Project kick-off: wrist-driven prosthetic hand for a child

We are starting a 3D-printed, wrist-driven prosthetic right hand. It is for children who have a working wrist and part of a palm but no fingers, and who outgrow a hand too fast for a costly one. We expect about 30 a year, each scaled to its wearer; this memo gives the reference size.

The wearer:
- The remaining palm is 50 mm wide, 22 mm thick and ends 45 mm beyond the wrist axis.
- The wrist is 38 mm wide. The forearm is 55 mm wide at 80 mm behind the axis.
- The wrist bends comfortably through 40° and can give 4.5 N m.

The hand must:
- close on a ball or small drinks can of 0.3 kg, pinch between thumb and index finger, and open by itself when the wrist straightens;
- give 0.1 N m at the base joint of each digit;
- take 22 N on each fingertip and on the gripping face of the palm;
- have a natural outline, with the longest fingertip 125 to 155 mm from the wrist axis;
- pass through a sleeve: at most 85 mm wide over the wrist, and at most 95 mm of rigid length behind the axis;
- weigh no more than 130 g;
- go on and come off with the other hand alone;
- let a volunteer adjust when each digit closes, and replace any broken piece, with hand tools;
- work in rain and at up to 40 °C.

Material and bought items should stay under €30 a hand.

We are a community workshop with a laser cutter, a small lathe and mill, sewing machines, and desktop filament and resin printers. Outside firms offer powder printing, sheet metal, moulding and casting.

## Design

**One wrist, five digits**

The wearer's wrist is my only motor, so I start there. It has 40° and 4.5 N m to spend. Bending it must shorten something that runs to every digit. Rigid links would have to cross two joints in each digit and pass the stump, so I choose cords. They run over the back of the palm and pass the wrist axis on that side, where bending the wrist forward draws them.

Each digit has two moving joints and a fixed bend in its tip. At a straight joint a 0.9 mm cord lies on a groove floor 3.4 mm from the pin's axis, an arm of 3.4 + 0.45 = 3.85 mm. As the knuckle bends, the cord lifts away and the arm grows to about 8.1 mm. I estimate the draw for 90° at both joints as 9.9 + 6.9 = 16.8 mm.

That fixes the arm about the wrist from both sides. With 24 mm the stroke would use all 40°. With 40 mm, five knuckles at 0.1 N m would need 5 × 100/3.85 × 0.040 = 5.2 N m, more than the child has. I put the cord guide 28 mm from the axis, toward the back of the hand, for a mean arm of 28.5 mm. The stroke is then 16.8/28.5 rad = 34°, and the five knuckles ask for 3.7 N m before friction and elastics. It starts with the wrist 26° back.

A whippletree would let one digit stop while the others close on. But a beam between two digits must allow a difference of 16.8 mm, and the cord lanes are only 7.2 mm apart. It would also take away control over when thumb and index meet. I give each cord its own screw-drawn pin in one rigid block on the gauntlet. The price is that a blocked finger holds up the rest.

Elastics open the digits. Each runs behind both pins, at 4.3 mm from the knuckle's axis and 5.1 mm from the outer joint's. The outer joint is therefore held back more, and the knuckle bends first.

**Making the pinch hold**

The index and thumb should meet late, when the other fingers are nearly down. I tie the index cord 5.6 mm long and the thumb cord 7.1 mm long, so they start at 11° and 14° of wrist. By my layout the pads meet after 16.4 mm of draw, at 33°.

A pinch then tries to fold the digits: the pads push the knuckles open while the cords curl the tips. A keeper in each fingertip holds the cord down on the outer joint, so in the pinch its arm stays near 3.85 mm, about half the bent knuckle's. The knuckles should then stay on their stops, without the tips curling under. The two cords must agree within about 0.4 mm, which is the work of the tensioner screws.

**Knuckles that follow a hand**

One straight pin through four knuckles would be simplest. It would also put the little finger level with the middle one, and the memo asks for a natural outline. I set index and middle at 80 mm from the wrist, ring at 76 and little at 69.5, at a 14 mm pitch. One long pin serves index and middle; ring, little and thumb have their own.

The links are 23.5 mm between pins, with a 5.4 mm tongue at each end in a 6.0 mm fork. A lug on the link's back stops the open finger. Middle, ring and thumb get the longer tip, which reaches 37 mm. The middle finger then ends 80 + 23.5 + 37 = 140.5 mm from the wrist.

Now the 22 N. On a long digit with a bent knuckle and straight tip it makes 22 × 44.5 = 979 N mm, or 979/8.1 = 121 N in the cord. Held by the wrist, that is 121 × 28.5 = 3.4 N m. The child can hold that on one digit, not on five at once; the wrist gives way first. With the knuckle nearly straight the cord's arm is only 3.85 mm, so there the wrist gives way even to one digit, which goes back to its stop.

Steel pins would carry this easily, but every scale of hand would need its own cut lengths and retainers. Printed snap pins scale with the rest. A 4.8 mm pin slit down the middle would put the cord's side load on two thin halves. I slit it off centre: a solid stem carries the joint from cheek to cheek, and one thin leg only keeps the pin in.

At the wrist the cords pull along the arm, so there a 7 mm pin has a central slit lying that way, and they load both legs on edge. The palm strap's load comes across it. The pin's head is sunk inside the gauntlet, away from the skin, and a ring-shaped cap snaps on outside.

**The palm and what it closes on**

The palm is an arched shell, 55 mm wide inside at the wrist. A 4 mm grip bar crosses its open side on two screws 59 mm apart, and the curled fingertips end 1.5 mm above it. With 22 N at mid-span the bar sees 22 × 59/4 = 325 N mm. At a scallop about 7 mm wide that gives 325/(7 × 4²/6) = 17 MPa.

**Printing 33 pieces for €30**

Each hand has its own scale, so tooling never pays. Powder-printed nylon would be tougher, but outside work on 33 pieces would endanger the €30. Common rigid resins are a poor choice for snap legs. I print everything in PLA on our filament machines and buy only screws, cord, elastic, straps and a little glue for the knots.

Filament is weakest between layers, so orientation decides shapes. The pins have a flat to lie on, so their legs spring along the layers. Links lie on their palm side, on the bridge's ridge with 1 mm of support around it, and fingertips on their backs. Palm and gauntlet stand rim down, with support under the arch. The links' and caps' bores, and the wrist pins' seats, are drilled.

Cords saw through printed edges, so I round the link bridges, tunnel bends and guide mouths to 2.7 mm, three cord diameters. The keeper has room for only 1 mm.

**Putting it together**

Each link goes into its tip and is pinned. The ring finger goes on the palm first, because its pin enters past the little finger's empty knuckle. Little, middle, index and thumb follow. The palm's ears go over the gauntlet's, then pins and caps. The loaded tensioner slides into its dovetail from the elbow end, and a clip snaps in behind. Elastics and cords are threaded and tied, then both straps and the grip bar go on. The palm strap is pushed straight through both slots from the little finger's side, and the model shows it so, still open. Every barb can be reached with a tool. The thumb and the little finger come off alone; the ring finger's pin needs the little finger off first, and index and middle share theirs.

**Check against the memo**

- Fit: met. 55 mm inside the palm for 50, and about 25 mm deep at the stump's end for 22; 41.8 mm between the gauntlet's ears for 38; 63 mm at the forearm for 55.
- Fingertip reach: met, 140.5 mm within 125 to 155.
- Sleeve: met, 74.8 mm over the wrist caps for 85, and 85 mm behind the axis for 95.
- Wrist stroke: 34° by calculation, to be tested. The 6° left cover only 3 mm of cord stretch, so the nylon must be measured under load, and a stiffer cord chosen if it gives more. Bending forward, the stump pushes toward the open palm, where the grip bar reaches over only one corner of it. So a 16 mm hook-and-loop strap crosses the stump, through slots in the shell's sides, as the rim's blind holes are only 4 mm deep. Its ends lap over the rim, where the child pulls them tight and presses them down with the other hand. The thumb leaves it room only 22.5 mm from the wrist axis, so at full effort it must hold 4.5/0.0225 = 200 N. It rises at 45° from each slot and then carries 200/(2 × sin 45°) = 141 N, which is at most 141/(16 × 60) = 0.15 N/mm² in its 60 mm lap, and it presses the stump with 200/(16 × 50) = 0.25 MPa. Whether the lap holds, and whether the child can bear that pressure, is to be tested.
- 0.1 N m per digit within 4.5 N m: missed, by estimate, with all five knuckles straight. 3.7 N m leaves 0.8 for friction and elastics, but each cord turns through more than 100° in the palm. At a friction coefficient of 0.2 that alone asks for 3.7 × e^(0.2 × 1.75) = 5.25 N m. The cords need easier turns or a longer arm at the straight knuckle, and the stroke must then be worked out again.
- 22 N: the bar is met at 17 MPa, against about 45 for PLA. The fingertips miss it as modelled, and are to be tested once the knuckle pins are changed. When a digit is forced back on its stop, I estimate a peak near 45 MPa in the knuckle pin, about PLA's short-term strength, so there is no margin that way. The four knuckle pins must be stainless steel after all, in round seats and with retainers that hand tools can undo; that costs about 9 g, and cutting to length for every size. The retainers are still to be worked out: they must sit where the pins go in, with only 2 mm of room at the ring finger's, because at their other ends the long and ring pins' axes are 4 mm apart, less than a pin's width.
- 0.3 kg ball or can: to be tested with this thumb, which swings only 63°.
- Pinch and self-opening: to be tested; the pinch depends on cord timing.
- Natural outline: met by the staggered knuckles and two tip lengths.
- Mass: estimated at 113 g as modelled and about 122 g with the steel pins. To be weighed.
- One-handed fitting: to be tested, with the gauntlet's hook-and-loop strap and the palm strap.
- Adjustment and repair: adjustment is met, with 6 mm of take-up per digit. Repair is to be tested at the knuckles, whose retainers must come off with hand tools; snap pins serve everywhere else.
- Rain and 40 °C: to be tested. PLA creeps under lasting load, so a grip should not be held for hours, nor the hand left in a hot car. Wet nylon lengthens, which upsets the pinch's timing, so a polyester cord must be tried.
- €30: not costed; filament, bought items and steel must be priced before release. PLA, mostly printed pins and few bought items serve it; the four steel pins and the palm strap add to the cost.

Full wrist effort on one blocked digit puts 4.5/0.0285 = 158 N into its cord. In a link's bridge 2 mm thick, flush with the tongues, I estimate 39 MPa at 120 N, so the wearer could overload it: 158 N would make 39 × 158/120 = 51 MPa, and a broken bridge drops what the child holds. A 1 mm ridge on the link's palm side therefore makes the bridge 3 mm thick, for about 51 × (2/3)² = 23 MPa, half of PLA's short-term strength. The link is bulkier for it. Whether the 0.9 mm cord itself holds 158 N, at its knots and round the keeper, isn't shown; its rated breaking load and a pull on a tied sample must settle that. The stump's push on the palm strap, 200 N, also presses each wrist pin across its slit with some 100 N. If the cap's spigot passes that on, 3 mm beyond the slit's root, the legs see 100 × 3/(2 × 5.4 × 1.6²/6) = 65 MPa, more than PLA stands. The pin must become solid right through the palm's ear. That leaves only 4 mm for its legs, too short to spring, so the cap's snap must be worked out again. The long pin's light barb is another weak spot in wear; once that pin is steel, its retainer is the thing to watch.

The model that follows still lacks three things, and no child should get the hand before they are in: the steel knuckle pins, with their round seats and retainers; the stronger wrist pins; and the cords' easier turns or longer arm.

design.py (build123d, millimetres) builds the pieces and their assembly, and ends with product, the parts list, where each made piece names the folder of its shop programs. Its other words: bodies: what moves as one, the first standing still; joins: how the copies of a body hold; joints: a tree, each at 0 in the pose drawn; holds_by: the pair that keeps a setting, or hand, or load; stops: copies that meet at the end of a range; couples: gears, screws, belts and cables; cables: drawn only; order: each copy with the way it comes from, and how far; show: about six seconds of the product at work; in_place: wound, tied or threaded where it sits; yearly: how many are made in a year; spec: the ratings, loads, sizes and flows of such a product; drives: what moves each axis; tools: tool points with their payload. Part 1 of 2:

FILE: design.py
"""Wrist-driven printed prosthetic right hand: five two-piece digits, closed by cords and opened by elastics."""
import functools
import math
from collections import namedtuple

from build123d import *


GAP = 0.5  # between faces that pass each other
PLAY = 0.3  # pins in their bores, heads in their pockets
PUSH_FIT = 0.2  # seats that don't turn
STOP_GAP = 0.05
LEAD_IN = 0.4
SCREW_D, SCREW_HEAD_D, SCREW_HEAD_T, SCREW_POINT, SCREW_CLEAR, SCREW_PILOT = 2.9, 5.5, 2.4, 2.3, 3.3, 2.4  # ISO 7049 ST2.9 (No. 4)
CORD_D, ELASTIC_D = 0.9, 1.8  # braided nylon, and 2 mm elastic stretched by a quarter
CORD_BEND, ELASTIC_BEND = 3 * CORD_D, 3 * ELASTIC_D  # least radius of what they are drawn round

# Digits: x toward the tip, y along the pin, z toward the palm side.
DIGIT_W, DIGIT_R, DIGIT_BACK, DIGIT_EDGE = 12, 6, 7, 2.8
DIGIT_RANGE = 90
LINK_L, TONGUE_W = 23.5, 5.4
FORK_W, FORK_DEPTH = TONGUE_W + 2 * PLAY, 6.4
COLLAR_FROM, COLLAR_TO, COLLAR_CHAMFER, COLLAR_HEEL = 7, 17, 1.6, (4.5, -8.4)
LUG_REAR, LUG_BACK = 3, 9  # the stop on the link's back
GROOVE_W, GROOVE_FLOOR = 1.8, 3.4
BRIDGE_T, BRIDGE_WAY = 2, 1.4  # the bridge's thickness up to the tongues' edge, and the cord's way under it
RIDGE_T, RIDGE_W = 1, 8  # what the ridge on the link's palm side adds to the bridge, and the ridge's width at its foot
BRIDGE_FLARE = 2.2  # the bridge's underside curves away from the cord over this length
# The elastic has the longer arm at the outer joint, so the knuckle bends first.
ELASTIC_WAY, OUTER_GROOVE_R = 2.6, 4.2
ELASTIC_Z = -GROOVE_FLOOR - ELASTIC_WAY / 2
SHORT_KNEE, LONG_KNEE = 17.5, 21
# The pad beyond the knee: along, up, tilt, width, height, corner radius.
PAD_SECTIONS = [(3.5, 1.1, 16, 11.8, 11.8, 3.6), (7.1, 3.9, 29, 11.2, 10.7, 4.3), (10.5, 6.8, 36, 10.2, 9.7, 4.5)]
PAD_DOME = 5.8
KNOT_FLOOR, KNOT_END, CORD_BAR_AT, CORD_BAR_Z, CORD_BAR = 1.2, 1, 5.2, 3.9, (3.2, 2.6)
# A keeper holds the cord down on the outer joint, at half the bent knuckle's arm, so that a pinch can't fold the digit.
KEEPER_Z, KEEPER_R, KEEPER_RISE, KEEPER_RIB = -1.5, 1, 35, 2.2
WINDOW_L, WINDOW_FLOOR, ELASTIC_BAR_AT, ELASTIC_BAR_Z, ELASTIC_BAR = 7.2, -0.6, 4, -4.2, (2, 2)

# Snap pins: x from under the head, z up from the flat that they print on; the legs spring along y, in the layers.
# A wrist pin's slit lies along the arm, so that the cords' pull meets both legs on edge.
# A digit pin is slit off centre: its stem carries the joint from cheek to cheek, and its one leg, toward the digit's back, keeps it in.
# Diameter; flats under and over the axis; head; width over the legs; a leg's length, and its thickness at root and neck; a barb's height and length.
Pin = namedtuple("Pin", "d under over head waist leg root neck barb barb_l")
DIGIT_PIN = Pin(d=4.8, under=1.8, over=2.2, head=(1.4, 5.6, 6), waist=3.8, leg=7.3, root=1.2, neck=1.1, barb=0.55, barb_l=1.4)
WRIST_PIN = Pin(d=7, under=2.2, over=3.2, head=(1.6, 9, 5.4), waist=5.8, leg=9.6, root=1.6, neck=1.6, barb=0.55, barb_l=1.4)
LOW_HEAD_PIN = DIGIT_PIN._replace(head=(DIGIT_PIN.head[0], 6.6, DIGIT_PIN.under + DIGIT_PIN.over))  # the ring finger's, which passes the little finger's knuckle
SLIT_W, SLIT_KNEE, SLIT_LEAN_W = 0.5, -0.3, 0.8  # a digit pin's slit: its width, the height from which it leans over the leg, and its width there
BARB_LAND, END_PLAY, WAIST_R, SEAT_CORNER = 0.4, 0.2, 2, 0.7
PIN_BORE, PIN_NOSE, BARB_ROOM = DIGIT_PIN.d + PLAY, END_PLAY + DIGIT_PIN.barb_l, DIGIT_PIN.d + 2 * DIGIT_PIN.barb + PLAY
PIN_WAY = (-DIGIT_PIN.under - PLAY / 2, DIGIT_PIN.over + PLAY / 2)
# Seat of the head and ledge for the barb, each from the middle of the digit nearest to it.
FINGER_SEAT, FINGER_LEDGE = DIGIT_W / 2 - DIGIT_PIN.head[0], DIGIT_W / 2 - PIN_NOSE
LITTLE_SEAT, LITTLE_LEDGE = 6.6, 6.5
RING_SEAT, RING_LEDGE = 6, 6
LONG_SEAT, LONG_LEDGE = 6, 6
THUMB_SEAT, THUMB_LEDGE = 5.1, 7.5
WRIST_BORE, WRIST_SEAT_BORE = WRIST_PIN.d + PLAY, WRIST_PIN.d + PUSH_FIT
CAP_D, CAP_T, CAP_RECESS_D, CAP_FLOOR, CAP_GAP = 14.5, 5.2, 9.5, 3.6, 0.2
CAP_SPIGOT_D, CAP_SPIGOT_L, CAP_BORE = 12.7, 1.6, WRIST_PIN.waist + PUSH_FIT

# Palm: origin on the wrist axis, x toward the elbow, y toward the thumb, z out of the open side.
RIM = 8
EAR_IN, EAR_T, EAR_ROOT, EAR_FACET = 27, 5, -14, 45
KNUCKLE_Z, FINGER_PITCH, INDEX_Y = RIM - DIGIT_R, 14, 18
FINGERS = ["index", "middle", "ring", "little"]
DIGITS = [*FINGERS, "thumb"]
KNUCKLE_X = dict(zip(FINGERS, (-80, -80, -76, -69.5)))
KNEE = dict(zip(DIGITS, (SHORT_KNEE, LONG_KNEE, LONG_KNEE, SHORT_KNEE, LONG_KNEE)))
THUMB_AT, THUMB_HEADING, THUMB_ROLL = (-40, 39, KNUCKLE_Z), 47, -4
THUMB_FRONT = -52
CHEEKS = {"index": (-7, 7), "middle": (-7, 7), "ring": (-7, 7), "little": (-7, 7.5), "thumb": (-9.5, 6.5)}
KNUCKLE_ROOT, THUMB_ROOT = 11, 17
# Each knuckle's stops, from the rim's plane: the open thumb stands up out of the rim, facing the fingers.
KNUCKLE_STOPS = {name: (0, DIGIT_RANGE) for name in FINGERS} | {"thumb": (35, 98)}
# Arches of the shell: x and y of the foot on the little finger's side, of the foot on the thumb's, depth, fullness.
SKIN = [(0, -31.4, 0, 31.6, 31, 3.2), (-14, -33.2, -15, 31.6, 31.5, 3.2), (-27, -35, -30, 31.5, 31.5, 3.2), (-39, -36, -44, 31.2, 30, 3.2),
        (-50, -36, -58, 29.9, 26.5, 3.4), (-60.5, -34.3, -70, 27.4, 20.5, 3.8), (-70, -31, -82, 22.8, 12, 4.3)]
CAVITY = [(2, -27.5, 2, 27.5, 27, 3.2), (-14, -27.5, -14, 27.5, 27.5, 3.2), (-28, -28.1, -30, 27.5, 27.4, 3.2), (-40, -29, -44, 26.8, 25.8, 3.2),
          (-49, -29, -55, 24.8, 22.6, 3), (-55, -27.3, -63, 21.6, 16.5, 2.4), (-59.5, -22.7, -67, 17.3, 8, 2), (-64.8, -10, -69.3, 8, 1.5, 2)]
REAR_X, REAR_LEAN = -10, 12
RIM_HOLE_D, RIM_HOLE_DEPTH, RIM_HOLE_SINK = 2, 4, 2.6
RIM_HOLES = [(-72.7, 11), (-71.3, -3.1), (-65.6, -17.5), (-59.5, -30), (-25.5, -31.5), (-13.8, -30.3), (-16.6, 29.5)]
PUSH_WINDOW, PUSH_WINDOW_FROM, PUSH_WINDOW_DEPTH = 3, 5.2, 1.4  # below that depth it narrows to the nose's room, and spares the cheek
NOSE_ROOM = FINGER_PITCH - RING_LEDGE - LONG_LEDGE
NOTCH_FROM = 4.4  # opens the long pin's end, from the ring finger's axis
SIDE_HOLE_D, SIDE_HOLE_AT, SIDE_HOLE_LEAN = 2.4, (-18.8, 25.3, -8), 42
BACK_HOLE_AT, BACK_HOLE_SINK, FLANK_HOLES = (-49, -3.1), (2.8, 0.8), [(-44, -33, -2), (-57, 28, -2)]
CORD_HOLE_W, CORD_HOLE_AT = 2.2, -8.4
CORD_WAY, CORD_CROWN = 2, 3.6  # the cord's tunnel, and the top of the round that leads into it
# From each knuckle: where the cord turns down, and where it comes out on the back.
CORD_CORNER = dict(zip(DIGITS, (8.8, 8.8, 8.8, 8.3, 10)))
CORD_FOOT = dict(zip(DIGITS, ((-15, 4.5, -10), (-15, 3, -12), (-14.5, -3.5, -12), (-13, -7.5, -10), (-10, -1, -5))))
# Each elastic's own hole, from the open link: its corner behind the pin, its turn toward the back, its swing aside, and its length beyond.
ELASTIC_HOLE = dict(zip(DIGITS, ((10, 80, -35, 10), (10, 80, -35, 13), (10, 80, 35, 14.5), (9.5, 80, 22, 11.5), (6.5, 45, 0, 3.5))))
CHANNEL_W, CHANNEL_DEPTH = 3, 1.7
GUIDE_FROM, GUIDE_W, GUIDE_BACK, GUIDE_R, GUIDE_FOOT = -15, 38, -31.6, 6, (27, -11.5)
GUIDE_Z, GUIDE_FLARE = -28, 60  # the cords' arm about the wrist, and the arc of each bell mouth
GUIDE_GROOVE_D = 2
CHANNEL_LEAN = dict(zip(DIGITS, (12, 0, -3, -22, 45)))  # the walls stand square to the skin
LANE = {"thumb": 2, "index": 1, "middle": 0, "ring": -1, "little": -2}

# Grip bar, in the palm's plan.
BAR_T, BAR_EDGE = 4, 0.6
BAR_SCREWS, BAR_SPARE_HOLES = [(-69.2, 23.8), (-50.7, -32.4)], [(-60.2, 27), (-37.7, -31.5)]
BAR_SCREW_L, BAR_PILOT_DEPTH = 13, 10
BAR_REAR = [(-48, 25), (-48, 16), (-48.3, 6), (-47, -3), (-43.3, -13), (-38.6, -21.5), (-34.3, -28.7)]
BAR_NEAR_FOOT = [(-34, -32.6), (-37, -35.2), (-50.5, -36.1), (-54.2, -33.4), (-53, -29.6)]
BAR_CRESTS = [(-49.6, -27), (-52.3, -16), (-55.9, -3.5), (-57.8, 9), (-61, 21.4)]
BAR_TROUGHS = [(-47.7, -23), (-52.2, -10), (-55.4, 3), (-56.7, 16)]
BAR_FAR_FOOT = [(-68.6, 20.6), (-72.8, 23.6), (-70, 27.8), (-61, 29.8), (-50.4, 27.8), (-48.7, 26.8)]

# Gauntlet: origin on the wrist axis, axes as for the palm.
CUFF_L, CUFF_SIDE_L, CUFF_WALL, CUFF_RIM, CUFF_BACK, CUFF_BEND_R = 79, 85, 3.6, 7, -21.6, 15
CUFF_FRONT, CUFF_HALF_FRONT, CUFF_HALF_REAR, CUFF_CORNER = 11.5, EAR_IN - GAP, 36, 7
CUFF_THROAT, CUFF_EAR_T, CUFF_SCOOP, CUFF_SCOOP_R = (8.5, -11), 5.6, 14.5, 60
CUFF_FLARE = (CUFF_HALF_REAR - CUFF_HALF_FRONT) / (CUFF_SIDE_L + 1 - CUFF_FRONT)
SLOT_FROM, SLOT_OPEN_FROM, SLOT_TO, SLOT_H, SLOT_Z, SLOT_SINK = 20, 47, 73, 2.4, (0, -6.6), 1.6
SADDLE_FROM, SADDLE_W, SADDLE_BACK = 18, 26, -25
DOVETAIL_FROM, DOVETAIL_MOUTH, DOVETAIL_DEPTH, DOVETAIL_ANGLE, DOVETAIL_PLAY = 34, 14, 3, 60, 0.2
CATCH_AT, CATCH_L, CATCH_W = 60.5, 3, 20

# Tensioner and its clip.
BLOCK_L, BLOCK_W, BLOCK_H, BLOCK_WALL, BLOCK_R = 24, 38, 9, 2.6, 2
TENSION_PITCH, TENSION_PIN, TENSION_PIN_L, TENSION_TRAVEL, POCKET = 7.2, 5.6, 25, 6, 6
EYE_D, EYE_AT = 2, 2.6  # the eye stays outside the block over the whole travel
TENSION_SCREW_L, TENSION_PILOT_DEPTH = 19, 17
CLIP_FROM = DOVETAIL_FROM + BLOCK_L + DOVETAIL_PLAY
CLIP_PRONG_W, CLIP_SPAN, CLIP_YOKE, CLIP_BARB = 4, 11.6, 2.4, 0.9

# Strap, open: its middle line from the noose to the free end, with its twist and width.
STRAP_W, STRAP_T, STRAP_X = 18, 1.6, 58
STRAP_RUN = [((58.3, 27.8, 6.2), 0, 16), ((58, 20, 6), 4, 19), ((58.7, 10, 3.5), 8, 19), ((60.5, 0, -1), 0, 18), ((65, -9, -5), -25, 18),
             ((74.5, -16, -7.5), -42, 18), ((88.5, -22.5, -5.5), -46, 18), ((103, -30, -4.5), -35, 18), ((118, -48, -4.5), -24, 18),
             ((128, -68.5, -7.5), -13, 18), ((131, -88, -11), -28, 18), ((133, -109, -15), -33, 18), ((133.5, -126, -17.5), -34, 18),
             ((134, -140, -18.5), -34, 14)]
STRAP_HEAD = [(-8, -2.6), (-17, -1.6), (-19, 3.8), (-13, 7.5), (0, 9.3), (15, 10.6), (22, 8.6), (21, 2), (14, -5), (5, -6.5)]
STRAP_HEAD_AT, STRAP_HEAD_TILT, STRAP_EYE = (59, 31, 10.5), (30, -7, 0), (-2, 4.4)

# Palm strap, open, in the palm's axes: its middle, width and length; both sides of the shell at its slots, and the slots' height.
PALM_STRAP_X, PALM_STRAP_W, PALM_STRAP_L = -22.5, 16, 230
PALM_STRAP_SIDES, PALM_STRAP_Z = (-35.9, 31.9), -2.8

# The stroke draws this much cord, at this mean arm about the wrist, and curls the middle, ring and little fingers down to the grip bar.
# The index's cord is tied 5.6 long and the thumb's 7.1, so that their pads meet at 16.4 and the rest squeezes them; the tensioner trims this.
CORD_DRAW, CORD_ARM = 16.8, 28.5
WRIST_RANGE = round(math.degrees(CORD_DRAW / CORD_ARM))

LIE_TILT, WRIST_HEIGHT, WRIST_BACK = 18.5, 41.4, 26
BASE_BEND = dict(zip(DIGITS, (0, 0, 0, 0, 56)))
TIP_BEND = dict(zip(DIGITS, (12, 9, 6, 2, 48)))

HAND = Pos(0, 0, WRIST_HEIGHT) * Rot(0, -LIE_TILT, 0)
CUFF = HAND * Rot(0, WRIST_BACK, 0)
KNUCKLE = {name: Pos(KNUCKLE_X[name], INDEX_Y - k * FINGER_PITCH, KNUCKLE_Z) * Rot(0, 0, 180) for k, name in enumerate(FINGERS)}
KNUCKLE["thumb"] = Pos(THUMB_AT) * Rot(0, 0, THUMB_HEADING) * Rot(THUMB_ROLL, 0, 0)
LINK = {name: HAND * KNUCKLE[name] * Rot(0, -BASE_BEND[name], 0) for name in DIGITS}
TIP = {name: LINK[name] * Pos(LINK_L, 0, 0) * Rot(0, -TIP_BEND[name], 0) for name in DIGITS}
BLOCK_Z = SADDLE_BACK - DOVETAIL_PLAY / 2 - BLOCK_H / 2
BLOCK = CUFF * Pos(DOVETAIL_FROM, 0, BLOCK_Z)
TENSION = {name: BLOCK * Pos(BLOCK_L - BLOCK_WALL - TENSION_TRAVEL, LANE[name] * TENSION_PITCH, 0) for name in DIGITS}
WRIST_SEAT = CUFF_HALF_FRONT - CUFF_EAR_T + WRIST_PIN.head[0]
CAP_Y = EAR_IN + EAR_T + CAP_GAP
LOW = (Align.MIN, Align.MIN)
STANDING = (Align.CENTER, Align.CENTER, Align.MIN)


def brick(xs, ys, zs):
    """A box between two values of each of x, y and z."""
    return Solid.make_box(*(abs(b - a) for a, b in (xs, ys, zs)), Plane((min(xs), min(ys), min(zs))))


def rod(d, start, end):
    """A cylinder from one point to another."""
    way = Vector(end) - Vector(start)
    return Solid.make_cylinder(d / 2, way.length, Plane(start, z_dir=way))


def bore(d, start, end):
    """A hole with a lead-in at its start."""
    mouth = Solid.make_cone(d / 2 + LEAD_IN, d / 2, LEAD_IN, Plane(start, z_dir=Vector(end) - Vector(start)))
    return rod(d, start, end).fuse(mouth)


def about(size, middle=0):
    """Both ends of a size that lies about a middle."""
    return middle - size / 2, middle + size / 2


def mirrored(half):
    """Corners of an outline that is the same on both sides of its x axis."""
    return half + [(x, -y) for x, y in reversed(half)]


def eased(rows, steps):
    """Rows of sizes with further rows between them on a smooth curve, for a loft that flows."""
    ends = [[2 * a - b for a, b in zip(*pair)] for pair in (rows[:2], rows[:-3:-1])]
    wide = [ends[0], *rows, ends[1]]
    curve = lambda a, b, c, d, t: b + t * (c - a + t * (2 * a - 5 * b + 4 * c - d + t * (3 * (b - c) + d - a))) / 2
    return [[curve(*sizes, k / steps) for sizes in zip(*wide[i:i + 4])] for i in range(len(rows) - 1) for k in range(steps)] + [rows[-1]]


def seated(seat, way, top=-1):
    """A pin's place: along y from its seat, with its top toward +x or -x."""
    return Location(Plane((0, seat, 0), x_dir=(0, way, 0), z_dir=(top, 0, 0)))


# Each digit pin's place in its piece, with its flat toward the fork's open end, and its grip from seat to ledge.
FINGER_PIN, FINGER_GRIP = seated(-FINGER_SEAT, 1, 1), FINGER_SEAT + FINGER_LEDGE
LONG_PIN, LONG_GRIP = KNUCKLE["index"] * seated(-LONG_SEAT, 1), LONG_SEAT + FINGER_PITCH + LONG_LEDGE
RING_PIN, RING_GRIP = KNUCKLE["ring"] * seated(RING_SEAT, -1), RING_SEAT + RING_LEDGE
LITTLE_PIN, LITTLE_GRIP = KNUCKLE["little"] * seated(LITTLE_SEAT, -1), LITTLE_SEAT + LITTLE_LEDGE
THUMB_PIN, THUMB_GRIP = KNUCKLE["thumb"] * Rot(0, -KNUCKLE_STOPS["thumb"][0], 0) * seated(THUMB_SEAT, -1), THUMB_SEAT + THUMB_LEDGE


def head_pocket(size):
    """Room for a pin's head, which keeps the pin from turning."""
    thick, wide, high = size.head
    return brick((-2 * thick, 0), about(wide + PLAY), about(high + PLAY, high / 2 - size.under))


def pin_seat(grip, ledge, size=DIGIT_PIN):
    """Room for a digit pin: the head's pocket, and a D-shaped hole that narrows to the waist in the far cheek."""
    with BuildPart() as seat:
        with BuildSketch(Plane.YZ):
            with Locations((0, PIN_WAY[0])):
                RectangleRounded(size.waist + PUSH_FIT, 2 * size.d, SEAT_CORNER, align=(Align.CENTER, Align.MIN))
            Circle((size.d + PUSH_FIT) / 2, mode=Mode.INTERSECT)
        extrude(amount=grip)
        add(rod(size.d + PUSH_FIT, (0, 0, 0), (grip - ledge, 0, 0)).split(Plane.XY.offset(PIN_WAY[0])))
        add(head_pocket(size))
    return seat.part


def knuckle_seat(grip, ledge, size=DIGIT_PIN):
    """A pin's seat in the palm, with room for the barb behind the far cheek."""
    return pin_seat(grip, ledge, size) + brick((grip, grip + NOSE_ROOM), about(BARB_ROOM), PIN_WAY)


def arch(near_x, near_y, far_x, far_y, depth, fullness):
    """Half a superellipse that hangs between two feet on the rim, closed a little above it."""
    a, b = Vector(near_x, near_y, RIM), Vector(far_x, far_y, RIM)
    points = []
    for k in range(13):
        c, s = math.cos(k * math.pi / 12), math.sin(k * math.pi / 12)
        r = (abs(c) ** fullness + abs(s) ** fullness) ** (-1 / fullness)
        points.append((a + b) / 2 + (a - b) / 2 * r * c + Vector(0, 0, 1 - (depth + 1) * r * s))
    return Wire([Edge.make_spline(points, parameters=list(range(13))), Edge.make_line(points[-1], points[0])])


@functools.cache
def palm_skin():
    return Solid.make_loft([arch(*row) for row in eased(SKIN, 2)])


def hit(solid, point, way):
    """Where a line through the point leaves the solid along that way."""
    return max((place for place, _ in solid.find_intersection_points(Axis(point, way))), key=Vector(way).dot)


def guide_mouths(name):
    """Both ends of a cord's hole through the guide bridge."""
    rear = REAR_X - GUIDE_Z * math.tan(math.radians(REAR_LEAN))
    return [Vector(x, LANE[name] * TENSION_PITCH, GUIDE_Z) for x in (GUIDE_FROM, rear)]


def guide_hole(name):
    """A hole with a bell mouth at each end."""
    front, rear = guide_mouths(name)
    length, flare, r = rear.X - front.X, CORD_BEND * math.sin(math.radians(GUIDE_FLARE)), CORD_WAY / 2
    with BuildPart() as hole:
        with BuildSketch():
            with BuildLine():
                entry = CenterArc((flare, r + CORD_BEND), CORD_BEND, -90, -90)
                leave = CenterArc((length - flare, r + CORD_BEND), CORD_BEND, -90, 90)
                Line(entry @ 0, leave @ 0)
                Polyline(entry @ 1, ((entry @ 1).X, 0), ((leave @ 1).X, 0), leave @ 1)
            make_face()
        revolve(axis=Axis.X)
        extrude(hole.faces().sort_by(Axis.X)[-1], amount=1)
    return Pos(front) * hole.part


@functools.cache
def channel_frame(name):
    """A cord's channel over the back of the palm: the body that is its floor, and the plane and length of its chord to the guide."""
    out = Vector(0, 0, -1).rotate(Axis.X, CHANNEL_LEAN[name])
    floor = Pos(-out * CHANNEL_DEPTH) * palm_skin()
    start = hit(floor, (KNUCKLE[name] * Pos(CORD_FOOT[name])).position, out)
    chord = guide_mouths(name)[0] - start
    return floor, Plane(start, x_dir=chord, z_dir=chord.cross(out).cross(chord)), chord.length


@functools.cache
def channel(name):
    """Points just above a channel's floor, from the knuckle to where the taut cord lifts off toward the guide."""
    floor, plane, length = channel_frame(name)
    run = [hit(floor, plane.origin + plane.x_dir * length * k / 8, plane.z_dir) + plane.z_dir * (CORD_WAY + PUSH_FIT) / 2 for k in range(6)]
    lift = max(run, key=lambda point: (point - guide_mouths(name)[0]).normalized().dot(plane.z_dir))
    return run[:run.index(lift) + 1]


def channel_cut(name):
    """The open channel, which runs out under the rising cord."""
    floor, plane, length = channel_frame(name)
    lift = plane.to_local_coords(channel(name)[-1])
    with BuildPart() as cut:
        with BuildSketch(Plane(plane.origin, x_dir=plane.x_dir, z_dir=-plane.y_dir)):
            Polygon((0, -CHANNEL_DEPTH), (lift.X, lift.Z - CHANNEL_DEPTH), (length, -CHANNEL_DEPTH), (length, 20), (0, 20), align=None)
        extrude(amount=CHANNEL_W / 2, both=True)
        add(floor, mode=Mode.SUBTRACT)
    return cut.part


@functools.cache
def cord_path(name):
    """The middle of a cord's tunnel: level out of the fork, down behind the knuckle, and round into its channel."""
    radius, level = CORD_BEND + CORD_WAY / 2, CORD_CROWN + CORD_WAY / 2
    start, corner = [(KNUCKLE[name] * Pos(x, 0, level)).position for x in (1 - DIGIT_R, -CORD_CORNER[name])]
    foot, on = channel(name)[0], channel(name)[2 if name == "thumb" else 1]
    with BuildLine() as path:
        FilletPolyline(start, corner, foot, on, radius=radius)
    return path.wire()


@functools.cache
def elastic_path(name):
    """The middle of an elastic's hole: in line with the open link, then aside from the cord to the back, where its knot bears."""
    behind, turn, swing, length = ELASTIC_HOLE[name]
    line = KNUCKLE[name] * Rot(0, -KNUCKLE_STOPS[name][0], 0) * Pos(0, 0, ELASTIC_Z)
    corner = line * Pos(-behind, 0, 0)
    with BuildLine() as path:
        FilletPolyline(*[place.position for place in (line * Pos(-LUG_REAR, 0, 0), corner, corner * Rot(swing, -turn, 0) * Pos(-length, 0, 0))], radius=ELASTIC_BEND)
    return path.wire()


def tunnel(path, d):
    """A round hole along a path."""
    with BuildPart() as way:
        with BuildSketch(Plane(path @ 0, z_dir=path % 0)):
            Circle(d / 2)
        sweep(path=path)
    return way.part


def knuckle_block(name):
    """The barrel round a digit's first pin, with the ridge that its lug stops on."""
    left, right = CHEEKS[name]
    root = THUMB_ROOT if name == "thumb" else KNUCKLE_ROOT
    rest = math.radians(KNUCKLE_STOPS[name][0])
    ridge = LUG_BACK * math.tan(rest) - (LUG_REAR + STOP_GAP) / math.cos(rest)
    with BuildPart() as block:
        with BuildSketch(Plane.XZ.offset(-right)) as side:
            with Locations((-root, -LUG_BACK)):
                Rectangle(root + ridge, LUG_BACK, align=LOW)
            chamfer(side.vertices().group_by(Axis.Y)[0], 0.8)
            with Locations((-root, -DIGIT_R)):
                Rectangle(root, 2 * DIGIT_R, align=LOW)
            Circle(DIGIT_R)
        extrude(amount=right - left)
        if name == "thumb":
            chamfer([edge for cheek in block.faces().filter_by(Axis.Y) for edge in cheek.edges()], 0.6)
    return block.part


def knuckle_fork(name):
    """The slot for a link's tongue, whose ends are the knuckle's two stops, and the open mouth of the cord's tunnel."""
    rest, shut = KNUCKLE_STOPS[name]
    with BuildPart() as fork:
        with BuildSketch(Plane.XZ):
            with Locations((-FORK_DEPTH, -FORK_DEPTH)):
                Rectangle(3 * FORK_DEPTH, FORK_DEPTH + DIGIT_R / 2, align=LOW)
            with Locations(Rot(0, 0, rest) * Pos(-LUG_REAR - STOP_GAP, -LUG_BACK - 1)):
                Rectangle(2 * FORK_DEPTH, LUG_BACK, align=LOW)
            with Locations(Rot(0, 0, shut) * Pos(0, DIGIT_R + STOP_GAP)):
                Rectangle(LUG_BACK, 3 * DIGIT_R, align=(Align.MIN, Align.MAX))
        extrude(amount=FORK_W / 2, both=True)
        with BuildSketch(Plane.XY.offset(CORD_CROWN + GAP)):
            SlotCenterToCenter(-2 * CORD_HOLE_AT, CORD_HOLE_W)
        extrude(amount=DIGIT_R)
    return fork.part


def make_palm():
    blocks = [KNUCKLE[name] * knuckle_block(name) for name in DIGITS]
    blocks[-1] = blocks[-1].split(Plane.YZ.offset(THUMB_FRONT))
    channels = [channel_cut(name) for name in DIGITS]
    rear = Plane((REAR_X, 0, 0), z_dir=Vector(1, 0, 0).rotate(Axis.Y, -REAR_LEAN))
    with BuildPart() as palm:
        # Shell with its cord channels, knuckles and guide bridge
        add(palm_skin())
        add(channels, mode=Mode.SUBTRACT)
        for name in FINGERS:
            add(KNUCKLE[name] * brick((-LUG_REAR - STOP_GAP, 20), (-20 if name == "index" else CHEEKS[name][0], 60), (-30, 10)), mode=Mode.SUBTRACT)
        add(blocks)
        with BuildSketch(Plane.YZ.offset(GUIDE_FROM)) as bridge:
            Polygon((-GUIDE_W / 2, GUIDE_BACK), (GUIDE_W / 2, GUIDE_BACK), GUIDE_FOOT, (-GUIDE_FOOT[0], GUIDE_FOOT[1]), align=None)
            fillet(bridge.vertices().group_by(Axis.Y)[0], GUIDE_R)
        extrude(amount=-GUIDE_FROM - 1)
        split(bisect_by=rear, keep=Keep.BOTTOM)
        split(bisect_by=Plane.XY.offset(RIM), keep=Keep.BOTTOM)
        add(Solid.make_loft([arch(*row) for row in eased(CAVITY, 2)]), mode=Mode.SUBTRACT)

        # Wrist ears, which leave the rim by a facet, with seats for the caps
        with BuildSketch(Plane.XZ.offset(EAR_IN), Plane.XZ.offset(-EAR_IN - EAR_T)):
            Circle(RIM)
            facet = math.radians(EAR_FACET)
            Polygon((RIM * math.sin(facet), RIM * math.cos(facet)), (RIM * math.tan(facet / 2), RIM),
                    (EAR_ROOT, RIM), (EAR_ROOT, -RIM / 2), (EAR_ROOT + RIM / 2, -RIM), (0, -RIM), align=None)
        extrude(amount=EAR_T)
        add([bore(WRIST_BORE, (0, side * EAR_IN, 0), (0, side * (EAR_IN + EAR_T), 0)) for side in (1, -1)], mode=Mode.SUBTRACT)
        add([bore(CAP_SPIGOT_D + PLAY, (0, side * (EAR_IN + EAR_T), 0), (0, side * (EAR_IN + EAR_T - CAP_SPIGOT_L), 0)) for side in (1, -1)], mode=Mode.SUBTRACT)

        # Slots for the tongues; separate ways for the cords and the elastics
        for name in DIGITS:
            for cut in (KNUCKLE[name] * knuckle_fork(name), tunnel(cord_path(name), CORD_WAY), tunnel(elastic_path(name), ELASTIC_WAY), guide_hole(name)):
                add(cut, mode=Mode.SUBTRACT)

        # Every pin lies in closed eyes; the long pin enters beside the index finger, and the thumb pin from the front
        add([LONG_PIN * knuckle_seat(LONG_GRIP, LONG_LEDGE), LITTLE_PIN * knuckle_seat(LITTLE_GRIP, LITTLE_LEDGE),
             THUMB_PIN * knuckle_seat(THUMB_GRIP, THUMB_LEDGE)], mode=Mode.SUBTRACT)
        add(RING_PIN * knuckle_seat(RING_GRIP, RING_LEDGE, LOW_HEAD_PIN), mode=Mode.SUBTRACT)

        # The ring finger's pin goes straight in before the little finger is on, past a flat on the front of both its cheeks
        add(RING_PIN * brick((-2 * FINGER_PITCH, RING_SEAT - CHEEKS["ring"][1]), about(2 * DIGIT_R), PIN_WAY), mode=Mode.SUBTRACT)

        # Tweezers reach each pin's barb: the long pin's through a notch between two cheeks, the others' through a window from rim to back
        add(KNUCKLE["ring"] * brick((NOTCH_FROM, 2 * DIGIT_R), (-RING_LEDGE - NOSE_ROOM, -RING_LEDGE), about(3 * LUG_BACK)), mode=Mode.SUBTRACT)
        for name, ledge in (("ring", RING_LEDGE), ("little", LITTLE_LEDGE)):
            add(KNUCKLE[name] * brick(about(PUSH_WINDOW), (-ledge - NOSE_ROOM, -ledge), about(4 * LUG_BACK)), mode=Mode.SUBTRACT)
            add(KNUCKLE[name] * brick(about(PUSH_WINDOW), (-ledge, -PUSH_WINDOW_FROM), (DIGIT_R - PUSH_WINDOW_DEPTH, DIGIT_R)), mode=Mode.SUBTRACT)

        # Holes for the grip bar, and for a liner
        with Locations(*[(x, y, RIM) for x, y in RIM_HOLES + BAR_SPARE_HOLES]):
            CounterSinkHole(RIM_HOLE_D / 2, RIM_HOLE_SINK / 2, RIM_HOLE_DEPTH, 90)
        with Locations(*[(x, y, RIM) for x, y in BAR_SCREWS]):
            Hole(SCREW_PILOT / 2, BAR_PILOT_DEPTH)
        x, y, z = SIDE_HOLE_AT
        with Locations(*[Pos(x, side * y, z) * Rot(side * SIDE_HOLE_LEAN, 0, 0) for side in (1, -1)]):
            Hole(SIDE_HOLE_D / 2, 15)
        with Locations(*[Pos(place) * Rot(90, 0, 0) for place in FLANK_HOLES]):
            Hole(SIDE_HOLE_D / 2, 10)
        with Locations(hit(palm_skin(), (*BACK_HOLE_AT, 0), (0, 0, -1))):
            Hole(SIDE_HOLE_D / 2, 10)
            Hole(BACK_HOLE_SINK[0] / 2, BACK_HOLE_SINK[1])

        # Slots for the palm strap, through both sides
        add(brick(about(PALM_STRAP_W + 2 * PLAY, PALM_STRAP_X), (PALM_STRAP_SIDES[0] - 1, PALM_STRAP_SIDES[1] + 1), about(SLOT_H, PALM_STRAP_Z)), mode=Mode.SUBTRACT)

        # Grooves across the guide bridge, between the cords' holes
        with BuildSketch(Plane.YZ.offset(GUIDE_FROM)):
            with Locations((0, GUIDE_BACK)), GridLocations(TENSION_PITCH, 0, len(FINGERS), 1):
                Circle(GUIDE_GROOVE_D / 2)
        extrude(amount=-GUIDE_FROM, mode=Mode.SUBTRACT)
    return palm.part


def make_grip_bar():
    near, far = BAR_NEAR_FOOT, BAR_FAR_FOOT
    with BuildPart() as bar:
        with BuildSketch() as plan:
            with BuildLine():
                Spline(*BAR_REAR)
                ThreePointArc(BAR_REAR[-1], near[0], near[1])
                Line(near[1], near[2])
                ThreePointArc(*near[2:])
                Line(near[-1], BAR_CRESTS[0])
                for crest, trough, following in zip(BAR_CRESTS, BAR_TROUGHS, BAR_CRESTS[1:]):
                    ThreePointArc(crest, trough, following)
                Line(BAR_CRESTS[-1], far[0])
                ThreePointArc(*far[:3])
                Polyline(*far[2:5])
                ThreePointArc(far[4], far[5], BAR_REAR[0])
            make_face()
            fillet([plan.vertices().sort_by_distance((*corner, 0))[0] for corner in (*BAR_CRESTS[1:-1], far[3])], 3)
        extrude(amount=BAR_T, dir=(0, 0, 1))
        fillet(bar.edges().group_by(Axis.Z)[-1], BAR_EDGE)
        with Locations(*BAR_SCREWS):
            Hole(SCREW_CLEAR / 2)
        with Locations(*BAR_SPARE_HOLES):
            Hole(RIM_HOLE_D / 2)
    return bar.part


def link_collar():
    """The link's full-width middle: its back deepens to a heel that wraps round the knuckle."""
    with BuildPart() as collar:
        for x, back in (COLLAR_HEEL, (COLLAR_TO, -DIGIT_BACK)):
            with BuildSketch(Plane.YZ.offset(x)) as section:
                with Locations((-DIGIT_W / 2, back)):
                    Rectangle(DIGIT_W, DIGIT_R - back, align=LOW)
                chamfer(section.vertices().group_by(Axis.Y)[-1], COLLAR_CHAMFER)
                fillet(section.vertices().group_by(Axis.Y)[0], COLLAR_CHAMFER)
        loft(ruled=True)
        with BuildSketch(Plane.XZ):
            Circle(COLLAR_FROM)
            Rectangle(COLLAR_FROM, COLLAR_FROM, align=LOW)
        extrude(amount=DIGIT_W, both=True, mode=Mode.SUBTRACT)
    return collar.part


def make_proximal_link():
    with BuildPart() as link:
        # Both tongues and the stop lug
        with BuildSketch(Plane.XZ) as side:
            Polygon((-LUG_REAR, 0), (-LUG_REAR, -LUG_BACK), (COLLAR_FROM - 1, -LUG_BACK), (COLLAR_FROM + 4, -DIGIT_R), (COLLAR_FROM + 4, 0), align=None)
            fillet(side.vertices().group_by(Axis.Y)[0], 0.8)
            with Locations((LINK_L / 2, 0)):
                SlotCenterToCenter(LINK_L, 2 * DIGIT_R)
        extrude(amount=TONGUE_W / 2, both=True)
        chamfer([edge for flank in link.faces().filter_by(Axis.Y) for edge in flank.edges()], LEAD_IN)
        # Collar, which bridges the cord
        add(link_collar())
        # Ridge that thickens the bridge, and starts clear of the palm's rim
        with BuildSketch(Plane.YZ.offset(COLLAR_FROM + PLAY)):
            foot, crest = RIDGE_W / 2 + RIDGE_T, RIDGE_W / 2 - RIDGE_T
            Polygon((-foot, DIGIT_R - RIDGE_T), (foot, DIGIT_R - RIDGE_T), (crest, DIGIT_R + RIDGE_T), (-crest, DIGIT_R + RIDGE_T), align=None)
        extrude(amount=COLLAR_TO - COLLAR_FROM - PLAY)
        # Cord groove, open except where it dips under the bridge
        with BuildSketch(Plane.XZ):
            with Locations((-DIGIT_R, GROOVE_FLOOR)):
                Rectangle(LINK_L + 2 * DIGIT_R, DIGIT_R, align=LOW)
            dip = DIGIT_R - BRIDGE_T - BRIDGE_WAY
            Polygon((0, GROOVE_FLOOR), (COLLAR_FROM, dip), (COLLAR_TO, dip), (LINK_L, GROOVE_FLOOR), align=None)
            with Locations(((COLLAR_FROM + COLLAR_TO) / 2, DIGIT_R - BRIDGE_T + CORD_BEND)):
                SlotCenterToCenter(COLLAR_TO - COLLAR_FROM - 2 * BRIDGE_FLARE, 2 * CORD_BEND, mode=Mode.SUBTRACT)
            with Locations((COLLAR_FROM - CORD_BEND, GROOVE_FLOOR), (COLLAR_TO, GROOVE_FLOOR)):
                Rectangle(CORD_BEND, DIGIT_R, align=LOW)
        extrude(amount=GROOVE_W / 2, both=True, mode=Mode.SUBTRACT)
        # Tunnel for the elastic, which runs on round each bore as a groove for the elastic and the cord
        with BuildSketch(Plane.XZ):
            with Locations((-DIGIT_BACK, -GROOVE_FLOOR - ELASTIC_WAY)):
                Rectangle(LINK_L + 2 * DIGIT_BACK, 2 * DIGIT_R, align=LOW)
            with Locations((COLLAR_TO, -DIGIT_BACK)):
                Rectangle(2 * DIGIT_BACK, DIGIT_BACK, align=LOW)
            with Locations((LINK_L, 0)):
                Circle(OUTER_GROOVE_R, mode=Mode.SUBTRACT)
                Rectangle(DIGIT_R, DIGIT_R, align=LOW)
            with Locations((LINK_L / 2, 0)):
                SlotCenterToCenter(LINK_L, 2 * GROOVE_FLOOR, mode=Mode.SUBTRACT)
            with Locations((-GROOVE_FLOOR, 0)):
                Rectangle(GROOVE_FLOOR + LINK_L, DIGIT_R, align=LOW, mode=Mode.SUBTRACT)
        extrude(amount=ELASTIC_WAY / 2, both=True, mode=Mode.SUBTRACT)
        add([bore(PIN_BORE, (x, y, 0), (x, 0, 0)) for x in (0, LINK_L) for y in about(TONGUE_W)], mode=Mode.SUBTRACT)
    return link.part


def fingertip(knee):
    wing = COLLAR_TO - LINK_L + STOP_GAP
    middle, high = (DIGIT_R - DIGIT_BACK) / 2, DIGIT_R + DIGIT_BACK
    across = lambda x, z, tilt: Plane((x, 0, z), x_dir=(0, 1, 0), z_dir=Vector(1, 0, 0).rotate(Axis.Y, -tilt))
    with BuildPart() as tip:
        # Bent pad with a domed end
        for along, up, tilt, w, h, r in eased([(0, middle, 0, DIGIT_W, high, DIGIT_EDGE), *PAD_SECTIONS], 4):
            last = across(knee + along, up, tilt)
            with BuildSketch(last):
                RectangleRounded(w, h, r)
        for angle in range(14, 90, 12):
            size = math.cos(math.radians(angle))
            with BuildSketch(last.offset(PAD_DOME * math.sin(math.radians(angle)))):
                RectangleRounded(w * size, h * size, r * size)
        loft()
        # Straight shank, rounded about the pin, with square wings that stop on the collar
        extrude(tip.faces().sort_by(Axis.X)[0], amount=knee - wing, dir=(-1, 0, 0))
        with BuildSketch(Plane.XZ):
            Polygon((0, 0), (0, high), (wing, high), (wing, -DIGIT_R / 2), (-DIGIT_R, 0), align=None)
            Circle(DIGIT_R, mode=Mode.SUBTRACT)
        extrude(amount=DIGIT_W, both=True, mode=Mode.SUBTRACT)
        # Fork, and the pockets for both knots
        add(brick((wing, FORK_DEPTH), about(FORK_W), about(2 * high)), mode=Mode.SUBTRACT)
        with BuildSketch(Plane.XY.offset(KNOT_FLOOR)):
            with Locations((knee - KNOT_END, 0)):
                RectangleRounded(knee, FORK_W, 1.2, align=(Align.MAX, Align.CENTER))
        extrude(amount=DIGIT_R, mode=Mode.SUBTRACT)
        with BuildSketch(Plane.XY.offset(WINDOW_FLOOR)):
            with Locations((knee - ELASTIC_BAR_AT, 0)):
                RectangleRounded(WINDOW_L, FORK_W, 1)
            with Locations((FORK_DEPTH - 1, 0)):
                Circle(FORK_W / 2)
        extrude(amount=-DIGIT_BACK, mode=Mode.SUBTRACT)
        add(rod(ELASTIC_WAY, (0, 0, ELASTIC_Z), (knee - ELASTIC_BAR_AT, 0, ELASTIC_Z)), mode=Mode.SUBTRACT)
        # The cord's way under the keeper, from the fork's end up to its knot
        slope, high_way = math.tan(math.radians(KEEPER_RISE)), CORD_WAY / math.cos(math.radians(KEEPER_RISE))
        mouth = FORK_DEPTH + (KNOT_FLOOR - KEEPER_Z) / slope
        with BuildSketch(Plane.XZ) as way:
            Polygon((FORK_DEPTH, KNOT_FLOOR), (FORK_DEPTH - 1, KNOT_FLOOR), (FORK_DEPTH - 1, KEEPER_Z - high_way - slope),
                    (mouth + high_way / slope, KNOT_FLOOR), (mouth, KNOT_FLOOR), (FORK_DEPTH, KEEPER_Z), align=None)
            fillet(way.vertices().sort_by_distance((FORK_DEPTH, KEEPER_Z, 0))[0], KEEPER_R)
        extrude(amount=GROOVE_W / 2, both=True, mode=Mode.SUBTRACT)
        # A rib carries the keeper from cheek to cheek
        add(brick((FORK_DEPTH, FORK_DEPTH + KEEPER_RIB), about(FORK_W), (KNOT_FLOOR, KNOT_FLOOR + KEEPER_RIB)))
        # Tie bars
        with BuildSketch(Plane.XZ) as bars:
            with Locations((knee - CORD_BAR_AT, CORD_BAR_Z)):
                Rectangle(*CORD_BAR)
            with Locations((knee - ELASTIC_BAR_AT, ELASTIC_BAR_Z)):
                Rectangle(*ELASTIC_BAR)
            chamfer(bars.vertices(), 0.6)
        extrude(amount=FORK_W / 2, both=True)
        # Seat of the finger pin, whose split nose lies flush in a counterbore
        add(FINGER_PIN * pin_seat(FINGER_GRIP, FINGER_LEDGE), mode=Mode.SUBTRACT)
        add(rod(BARB_ROOM, (0, DIGIT_W / 2, 0), (0, FINGER_LEDGE, 0)), mode=Mode.SUBTRACT)
    return tip.part


def make_short_fingertip():
    return fingertip(SHORT_KNEE)


def make_long_fingertip():
    return fingertip(LONG_KNEE)


def pin_head(size):
    """A pin's rectangular head, which stands on the bed."""
    with BuildPart() as head:
        with BuildSketch(Plane.XY.offset(-size.under)):
            RectangleRounded(*size.head[:2], 0.3, align=(Align.MAX, Align.CENTER))
        extrude(amount=size.head[2])
    return head.part


def digit_pin(grip, ledge, size=DIGIT_PIN, back=-1):
    """A stem, and on the side of y that back names a leg that lies on the bed. Its barb has a square back, and passes the bearing bores freely."""
    shoulder, flank = grip + END_PLAY, size.waist / 2
    end, crest, stem, taper = shoulder + size.barb_l, flank + size.barb, flank - size.root - SLIT_W, size.root - size.neck
    root, cheek = shoulder - size.leg + SLIT_W / 2, grip - ledge + FORK_W / 2 - END_PLAY
    with BuildPart() as pin:
        # Shank and barb
        with BuildSketch(Plane.YZ):
            Circle(size.d / 2)
        extrude(amount=end)
        with BuildSketch(Plane.YZ.offset(shoulder)):
            Circle((size.d + PUSH_FIT) / 2)
            with Locations((stem + SLIT_W / 2, SLIT_KNEE)):
                Polygon((0, -size.d), (size.d, -size.d), (size.d, size.d), (0, 0), align=None, mode=Mode.INTERSECT)
        extrude(amount=size.barb_l)
        # Outline between the two flats: the stem stays round up to the far cheek
        with BuildSketch(Plane.XY.offset(-size.under)) as outline:
            Polygon((0, -size.d), (cheek - size.d / 2, -size.d), (cheek, -flank), (shoulder, -flank), (end, LEAD_IN - flank),
                    (end, flank - PUSH_FIT), (shoulder + BARB_LAND, crest), (shoulder, crest), (shoulder, flank), (root, flank), (root - flank, size.d), (0, size.d), align=None)
            fillet(outline.vertices().sort_by_distance((root, flank, 0))[0], WAIST_R)
        extrude(amount=size.under + size.over, mode=Mode.INTERSECT)
        # The slit has a round root, and leans out over the leg, so that the stem bears on both sides of its seat
        leg_knee = SLIT_KNEE + SLIT_W - SLIT_LEAN_W
        for y, z, width in ((0, -size.d, SLIT_W), (0, leg_knee, SLIT_W), (0, SLIT_KNEE, SLIT_LEAN_W), (size.d, SLIT_KNEE + size.d, SLIT_LEAN_W)):
            with BuildSketch(Plane((0, stem + y, z))):
                Polygon((root, 0), (end, 0), (end, width + taper), (shoulder, width + taper), (root, width), align=None)
                with Locations((root, width / 2)):
                    Circle(width / 2)
        loft(ruled=True, mode=Mode.SUBTRACT)
        add(pin_head(size))
        if back < 0:
            mirror(about=Plane.XZ, mode=Mode.REPLACE)
    return pin.part


def make_finger_pin():
    return digit_pin(FINGER_GRIP, FINGER_LEDGE)


def make_long_knuckle_pin():
    return digit_pin(LONG_GRIP, LONG_LEDGE, back=1)


def make_ring_knuckle_pin():
    return digit_pin(RING_GRIP, RING_LEDGE, LOW_HEAD_PIN)


def make_short_knuckle_pin():
    return digit_pin(LITTLE_GRIP, LITTLE_LEDGE)


def make_thumb_pin():
    return digit_pin(THUMB_GRIP, THUMB_LEDGE)


def make_wrist_pin():
    """Solid through the gauntlet's ear, so that the palm bears at the legs' root. Both legs lie on the bed, and their barbs open in the cap's recess."""
    size, collar = WRIST_PIN, CAP_SPIGOT_L + CAP_FLOOR + 2 * END_PLAY
    shoulder, flank = CAP_Y + CAP_FLOOR - WRIST_SEAT + END_PLAY, size.waist / 2
    end, crest, slit, mouth = shoulder + size.barb_l, flank + size.barb, flank - size.root, flank - size.neck
    root = shoulder - size.leg + slit
    with BuildPart() as pin:
        # Shank and nose; the waist is round where the cap may turn
        with BuildSketch(Plane.YZ):
            Circle(size.d / 2)
        extrude(amount=shoulder)
        with BuildSketch():
            Polygon((root, size.d - flank), (shoulder - collar, flank), (shoulder, flank), (shoulder, size.d - flank), align=None)
        revolve(axis=Axis.X, mode=Mode.SUBTRACT)
        with BuildSketch(Plane.YZ.offset(shoulder)):
            SlotOverall(2 * crest, size.waist)
        extrude(amount=size.barb_l)
        # Outline between the two flats: waist, barbs and their lead-ins
        with BuildSketch(Plane.XY.offset(-size.under)) as outline:
            half = [(0, size.d), (root - size.d / 2, size.d), (root, flank), (shoulder, flank), (shoulder, crest), (shoulder + BARB_LAND, crest), (end, flank - PUSH_FIT)]
            Polygon(*mirrored([(x, -y) for x, y in half]), align=None)
            fillet([outline.vertices().sort_by_distance((root, y, 0))[0] for y in about(size.waist)], WAIST_R)
            # The slit has a round root and parallel sides, so that the legs are as thick at the neck as at the root
            Polygon(*mirrored([(root, -slit), (shoulder, -mouth), (end, -mouth)]), align=None, mode=Mode.SUBTRACT)
            with Locations((root, 0)):
                Circle(slit, mode=Mode.SUBTRACT)
        extrude(amount=size.under + size.over, mode=Mode.INTERSECT)
        add(pin_head(size))
    return pin.part


def make_wrist_cap():
    """A closed ring, pressed on along the pin. Its recess shields the barbs, and its spigot leads side knocks into the palm's ear."""
    with BuildPart() as cap:
        Cylinder(CAP_D / 2, CAP_T, align=STANDING)
        fillet(cap.edges().sort_by(Axis.Z)[-1], 1.2)
        chamfer(cap.edges().sort_by(Axis.Z)[0], (CAP_D - CAP_SPIGOT_D) / 2)
        extrude(cap.faces().sort_by(Axis.Z)[0], amount=CAP_SPIGOT_L)
        chamfer(cap.edges().sort_by(Axis.Z)[0], PLAY)
        with Locations((0, 0, CAP_T)):
            Hole(CAP_RECESS_D / 2, CAP_T - CAP_FLOOR)
        add(bore(CAP_BORE, (0, 0, -CAP_SPIGOT_L), (0, 0, CAP_FLOOR)), mode=Mode.SUBTRACT)
    return cap.part


def dovetail(play=0, stem=0, z=SADDLE_BACK):
    """Corners of the dovetail's section, whose mouth lies at z; a tongue has play, and a stem out of the mouth."""
    mouth, depth = DOVETAIL_MOUTH / 2 - play, DOVETAIL_DEPTH - play
    root = mouth + depth / math.tan(math.radians(DOVETAIL_ANGLE))
    half = [(mouth, z - stem)] * bool(stem) + [(mouth, z), (root, z + depth)]
    return half + [(-y, height) for y, height in reversed(half)]


def cuff_ear():
    """The boss on the inside of a gauntlet's ear."""
    with BuildPart() as ear:
        with BuildSketch(Plane.YZ.offset(-WRIST_PIN.head[0])):
            Circle(CUFF_RIM)
        extrude(amount=CUFF_EAR_T)
        fillet(ear.edges().sort_by(Axis.X)[0], 1.2)
    return ear.part

def make_gauntlet():
    with BuildPart() as cuff:
        # A trough, parallel at the ears and flaring toward the elbow
        for wall, mode in ((0, Mode.ADD), (CUFF_WALL, Mode.SUBTRACT)):
            for x, half in ((-CUFF_RIM - 1, CUFF_HALF_FRONT), (CUFF_FRONT, CUFF_HALF_FRONT), (CUFF_SIDE_L + 1, CUFF_HALF_REAR)):
                with BuildSketch(Plane.YZ.offset(x)):
                    with Locations((0, CUFF_RIM)):
                        RectangleRounded(2 * (half - wall), 2 * (CUFF_RIM - CUFF_BACK - wall), CUFF_BEND_R - wall)
            loft(ruled=True, mode=mode)
        with BuildSketch(Plane.XZ) as side:
            with BuildLine():
                Polyline((0, -CUFF_RIM), CUFF_THROAT, (CUFF_FRONT, CUFF_BACK + CUFF_WALL), (CUFF_FRONT + 2, SADDLE_BACK), (CUFF_L, SADDLE_BACK),
                         (CUFF_L, CUFF_BACK + CUFF_CORNER), (CUFF_SIDE_L, -CUFF_RIM), (CUFF_SIDE_L, CUFF_RIM), (0, CUFF_RIM))
                CenterArc((0, 0), CUFF_RIM, 90, 180)
            make_face()
            fillet([side.vertices().sort_by_distance((*corner, 0))[0] for corner in (CUFF_THROAT, (CUFF_SIDE_L, CUFF_RIM), (CUFF_SIDE_L, -CUFF_RIM))], CUFF_CORNER)
        extrude(amount=2 * CUFF_HALF_REAR, both=True, mode=Mode.INTERSECT)
        chamfer([edge for edge in cuff.edges().group_by(Axis.Z)[-1] if edge.length > CUFF_L / 2], 0.8)
        # Strap slots, sunk from outside and open in their rear half
        with BuildSketch(*[Plane((CUFF_FRONT, way * CUFF_HALF_FRONT, z), x_dir=(1, way * CUFF_FLARE, 0), z_dir=(CUFF_FLARE, -way, 0)) for way in (1, -1) for z in SLOT_Z]):
            with Locations(((SLOT_FROM + SLOT_TO) / 2 - CUFF_FRONT, 0)):
                SlotOverall(SLOT_TO - SLOT_FROM + 2, SLOT_H + 1)
        extrude(amount=SLOT_SINK, both=True, mode=Mode.SUBTRACT)
        with BuildSketch(Plane.XZ):
            with Locations(*[((SLOT_OPEN_FROM + SLOT_TO) / 2, z) for z in SLOT_Z]):
                SlotOverall(SLOT_TO - SLOT_OPEN_FROM, SLOT_H)
        extrude(amount=2 * CUFF_HALF_REAR, both=True, mode=Mode.SUBTRACT)
        # Saddle with the dovetail, and the catches for the clip
        with BuildSketch(Plane.XY.offset(SADDLE_BACK)):
            with Locations((SADDLE_FROM + SADDLE_W / 2, 0)):
                Circle(SADDLE_W / 2)
                Rectangle(CUFF_L - SADDLE_FROM - SADDLE_W / 2, SADDLE_W, align=(Align.MIN, Align.CENTER))
        extrude(amount=CUFF_BACK - SADDLE_BACK + 1)
        fillet(cuff.edges().group_by(Axis.Z)[0].sort_by(Axis.X)[:-1], 2)
        with BuildSketch(Plane.YZ.offset(DOVETAIL_FROM)):
            Polygon(*dovetail(), align=None)
            with Locations((0, SADDLE_BACK)):
                Rectangle(DOVETAIL_MOUTH + GAP, DOVETAIL_DEPTH)
        extrude(amount=CUFF_L, mode=Mode.SUBTRACT)
        add(brick(about(CATCH_L, CATCH_AT), about(CATCH_W), (SADDLE_BACK, SADDLE_BACK + DOVETAIL_DEPTH)), mode=Mode.SUBTRACT)
        # Scoop in the front edge
        with Locations((CUFF_SCOOP - CUFF_SCOOP_R, 0, SADDLE_BACK)):
            Cylinder(CUFF_SCOOP_R, CUFF_THROAT[1] - SADDLE_BACK, align=STANDING, mode=Mode.SUBTRACT)
        # Thick ears, which seat the wrist pins
        for way in (1, -1):
            place = seated(way * WRIST_SEAT, way)
            add(place * cuff_ear())
            add([place * head_pocket(WRIST_PIN), place * rod(WRIST_SEAT_BORE, (-CUFF_EAR_T, 0, 0), (CUFF_EAR_T, 0, 0))], mode=Mode.SUBTRACT)
    return cuff.part


def make_tensioner_block():
    with BuildPart() as block:
        with BuildSketch(Plane.YZ):
            RectangleRounded(BLOCK_W, BLOCK_H, BLOCK_R)
            Polygon(*dovetail(DOVETAIL_PLAY, 1, SADDLE_BACK - BLOCK_Z), align=None)
        extrude(amount=BLOCK_L)
        with BuildSketch(Plane.YZ):
            with GridLocations(TENSION_PITCH, 0, len(DIGITS), 1):
                Rectangle(POCKET, POCKET)
        extrude(amount=BLOCK_L - BLOCK_WALL, mode=Mode.SUBTRACT)
        add([bore(SCREW_CLEAR, (BLOCK_L, lane * TENSION_PITCH, 0), (0, lane * TENSION_PITCH, 0)) for lane in LANE.values()], mode=Mode.SUBTRACT)
    return block.part


def make_tensioner_pin():
    with BuildPart() as pin:
        Box(TENSION_PIN_L, TENSION_PIN, TENSION_PIN, align=(Align.MAX, Align.CENTER, Align.CENTER))
        chamfer(pin.edges(), LEAD_IN)
        eye = EYE_AT - TENSION_PIN_L
        add([bore(EYE_D, (eye, 0, z), (eye, 0, 0)) for z in about(TENSION_PIN)], mode=Mode.SUBTRACT)
        add(bore(SCREW_PILOT, (0, 0, 0), (-TENSION_PILOT_DEPTH, 0, 0)), mode=Mode.SUBTRACT)
    return pin.part


def make_retaining_clip():
    catch = CATCH_AT + CATCH_L / 2 - PLAY
    with BuildPart() as clip:
        with BuildSketch(Plane.YZ.offset(catch)):
            Polygon(*dovetail(DOVETAIL_PLAY, z=0), align=None)
        extrude(amount=CUFF_L - catch)
        # Barbs that taper to the nose
        for x, proud in ((catch, CLIP_BARB), (CLIP_FROM, -LEAD_IN)):
            with BuildSketch(Plane.YZ.offset(x)):
                Polygon(*[(y + math.copysign(1, y) * proud, z) for y, z in dovetail(DOVETAIL_PLAY, z=0)], align=None)
        loft()
        # Two slits part the springy legs from the prong that backs the block
        with BuildSketch():
            with Locations(*[(CLIP_FROM, y) for y in about((CLIP_SPAN + CLIP_PRONG_W) / 2)]):
                SlotOverall(2 * (CUFF_L - CLIP_YOKE - CLIP_FROM), (CLIP_SPAN - CLIP_PRONG_W) / 2)
        extrude(amount=DOVETAIL_DEPTH, mode=Mode.SUBTRACT)
    return clip.part


def pan_screw(length):
    d, head_d, head_t = SCREW_D, SCREW_HEAD_D, SCREW_HEAD_T
    with BuildPart() as screw:
        with BuildSketch(Plane.XZ):
            with BuildLine():
                Polyline((0.3 * head_d, head_t), (0, head_t), (0, -length), (d / 10, -length), (d / 2, SCREW_POINT - length), (d / 2, 0), (head_d / 2, 0), (head_d / 2, head_t / 2))
                TangentArc((head_d / 2, head_t / 2), (0.3 * head_d, head_t), tangent=(0, 1))
            make_face()
        revolve(axis=Axis.Z)
        with BuildSketch(Plane.XZ, Plane.YZ):
            Polygon((-d / 2, head_t + 0.1), (-0.4, 0.7), (0.4, 0.7), (d / 2, head_t + 0.1), align=None)
        extrude(amount=0.35, both=True, mode=Mode.SUBTRACT)
    return screw.part


def make_bar_screw():
    return pan_screw(BAR_SCREW_L)


def make_tensioner_screw():
    return pan_screw(TENSION_SCREW_L)


def make_strap():
    rail = (SLOT_Z[0] + SLOT_H / 2, CUFF_RIM)
    centre = (STRAP_X, CUFF_HALF_FRONT + CUFF_FLARE * (STRAP_X - CUFF_FRONT) - CUFF_WALL / 2, sum(rail) / 2)
    wide, high = CUFF_WALL + 0.2, rail[1] - rail[0] + 0.2
    run = eased([(*point, twist, width) for point, twist, width in STRAP_RUN], 3)
    points = [Vector(*row[:3]) for row in run]
    with BuildPart() as strap:
        # The strap is threaded round the gauntlet's rail and closed on itself; one solid noose
        with BuildSketch(Plane(centre, x_dir=(-CUFF_FLARE, 1, 0), z_dir=(1, CUFF_FLARE, 0))):
            RectangleRounded(wide + 2 * STRAP_T, high + 2 * STRAP_T, STRAP_T + 0.2)
            RectangleRounded(wide, high, 0.2, mode=Mode.SUBTRACT)
        extrude(amount=STRAP_W / 2, both=True)
        # Head with its eye
        with BuildSketch(Plane(Pos(STRAP_HEAD_AT) * Rot(*STRAP_HEAD_TILT))):
            with BuildLine():
                Spline(*STRAP_HEAD, periodic=True)
            make_face()
            with Locations(STRAP_EYE):
                SlotOverall(5, 3.5, mode=Mode.SUBTRACT)
        extrude(amount=STRAP_T / 2, both=True)
        # Tail
        for k, (*_, twist, width) in enumerate(run):
            way = points[min(k + 1, len(points) - 1)] - points[max(k - 1, 0)]
            with BuildSketch(Plane(points[k], x_dir=Vector(0, 0, 1).cross(way), z_dir=way)):
                Rectangle(width, STRAP_T, rotation=twist)
        loft()
    return strap.part


def make_palm_strap():
    """Flat, as it is threaded: its end is just through the slot on the thumb's side. Worn, it bends over the stump and laps above the rim."""
    with BuildPart() as strap:
        with Locations((PALM_STRAP_X, PALM_STRAP_SIDES[1] + STRAP_T, PALM_STRAP_Z + PUSH_FIT)):
            Box(PALM_STRAP_W, PALM_STRAP_L, STRAP_T, align=(Align.CENTER, Align.MAX, Align.CENTER))
    return strap.part


def at(place, x=0, y=0, z=0):
    return [round(v, 3) for v in (place * Pos(x, y, z)).position]


def toward(place, x=0, y=0, z=0):
    return [round(v, 6) for v in ((place * Pos(x, y, z)).position - place.position).normalized()]


def laid(body, place, *stations):
    """Points of a cord on one body: each station is x, z and the way on, in the middle plane of that place."""
    return [[body, at(place, x, 0, z), toward(place, dx, 0, dz)] for x, z, dx, dz in stations]
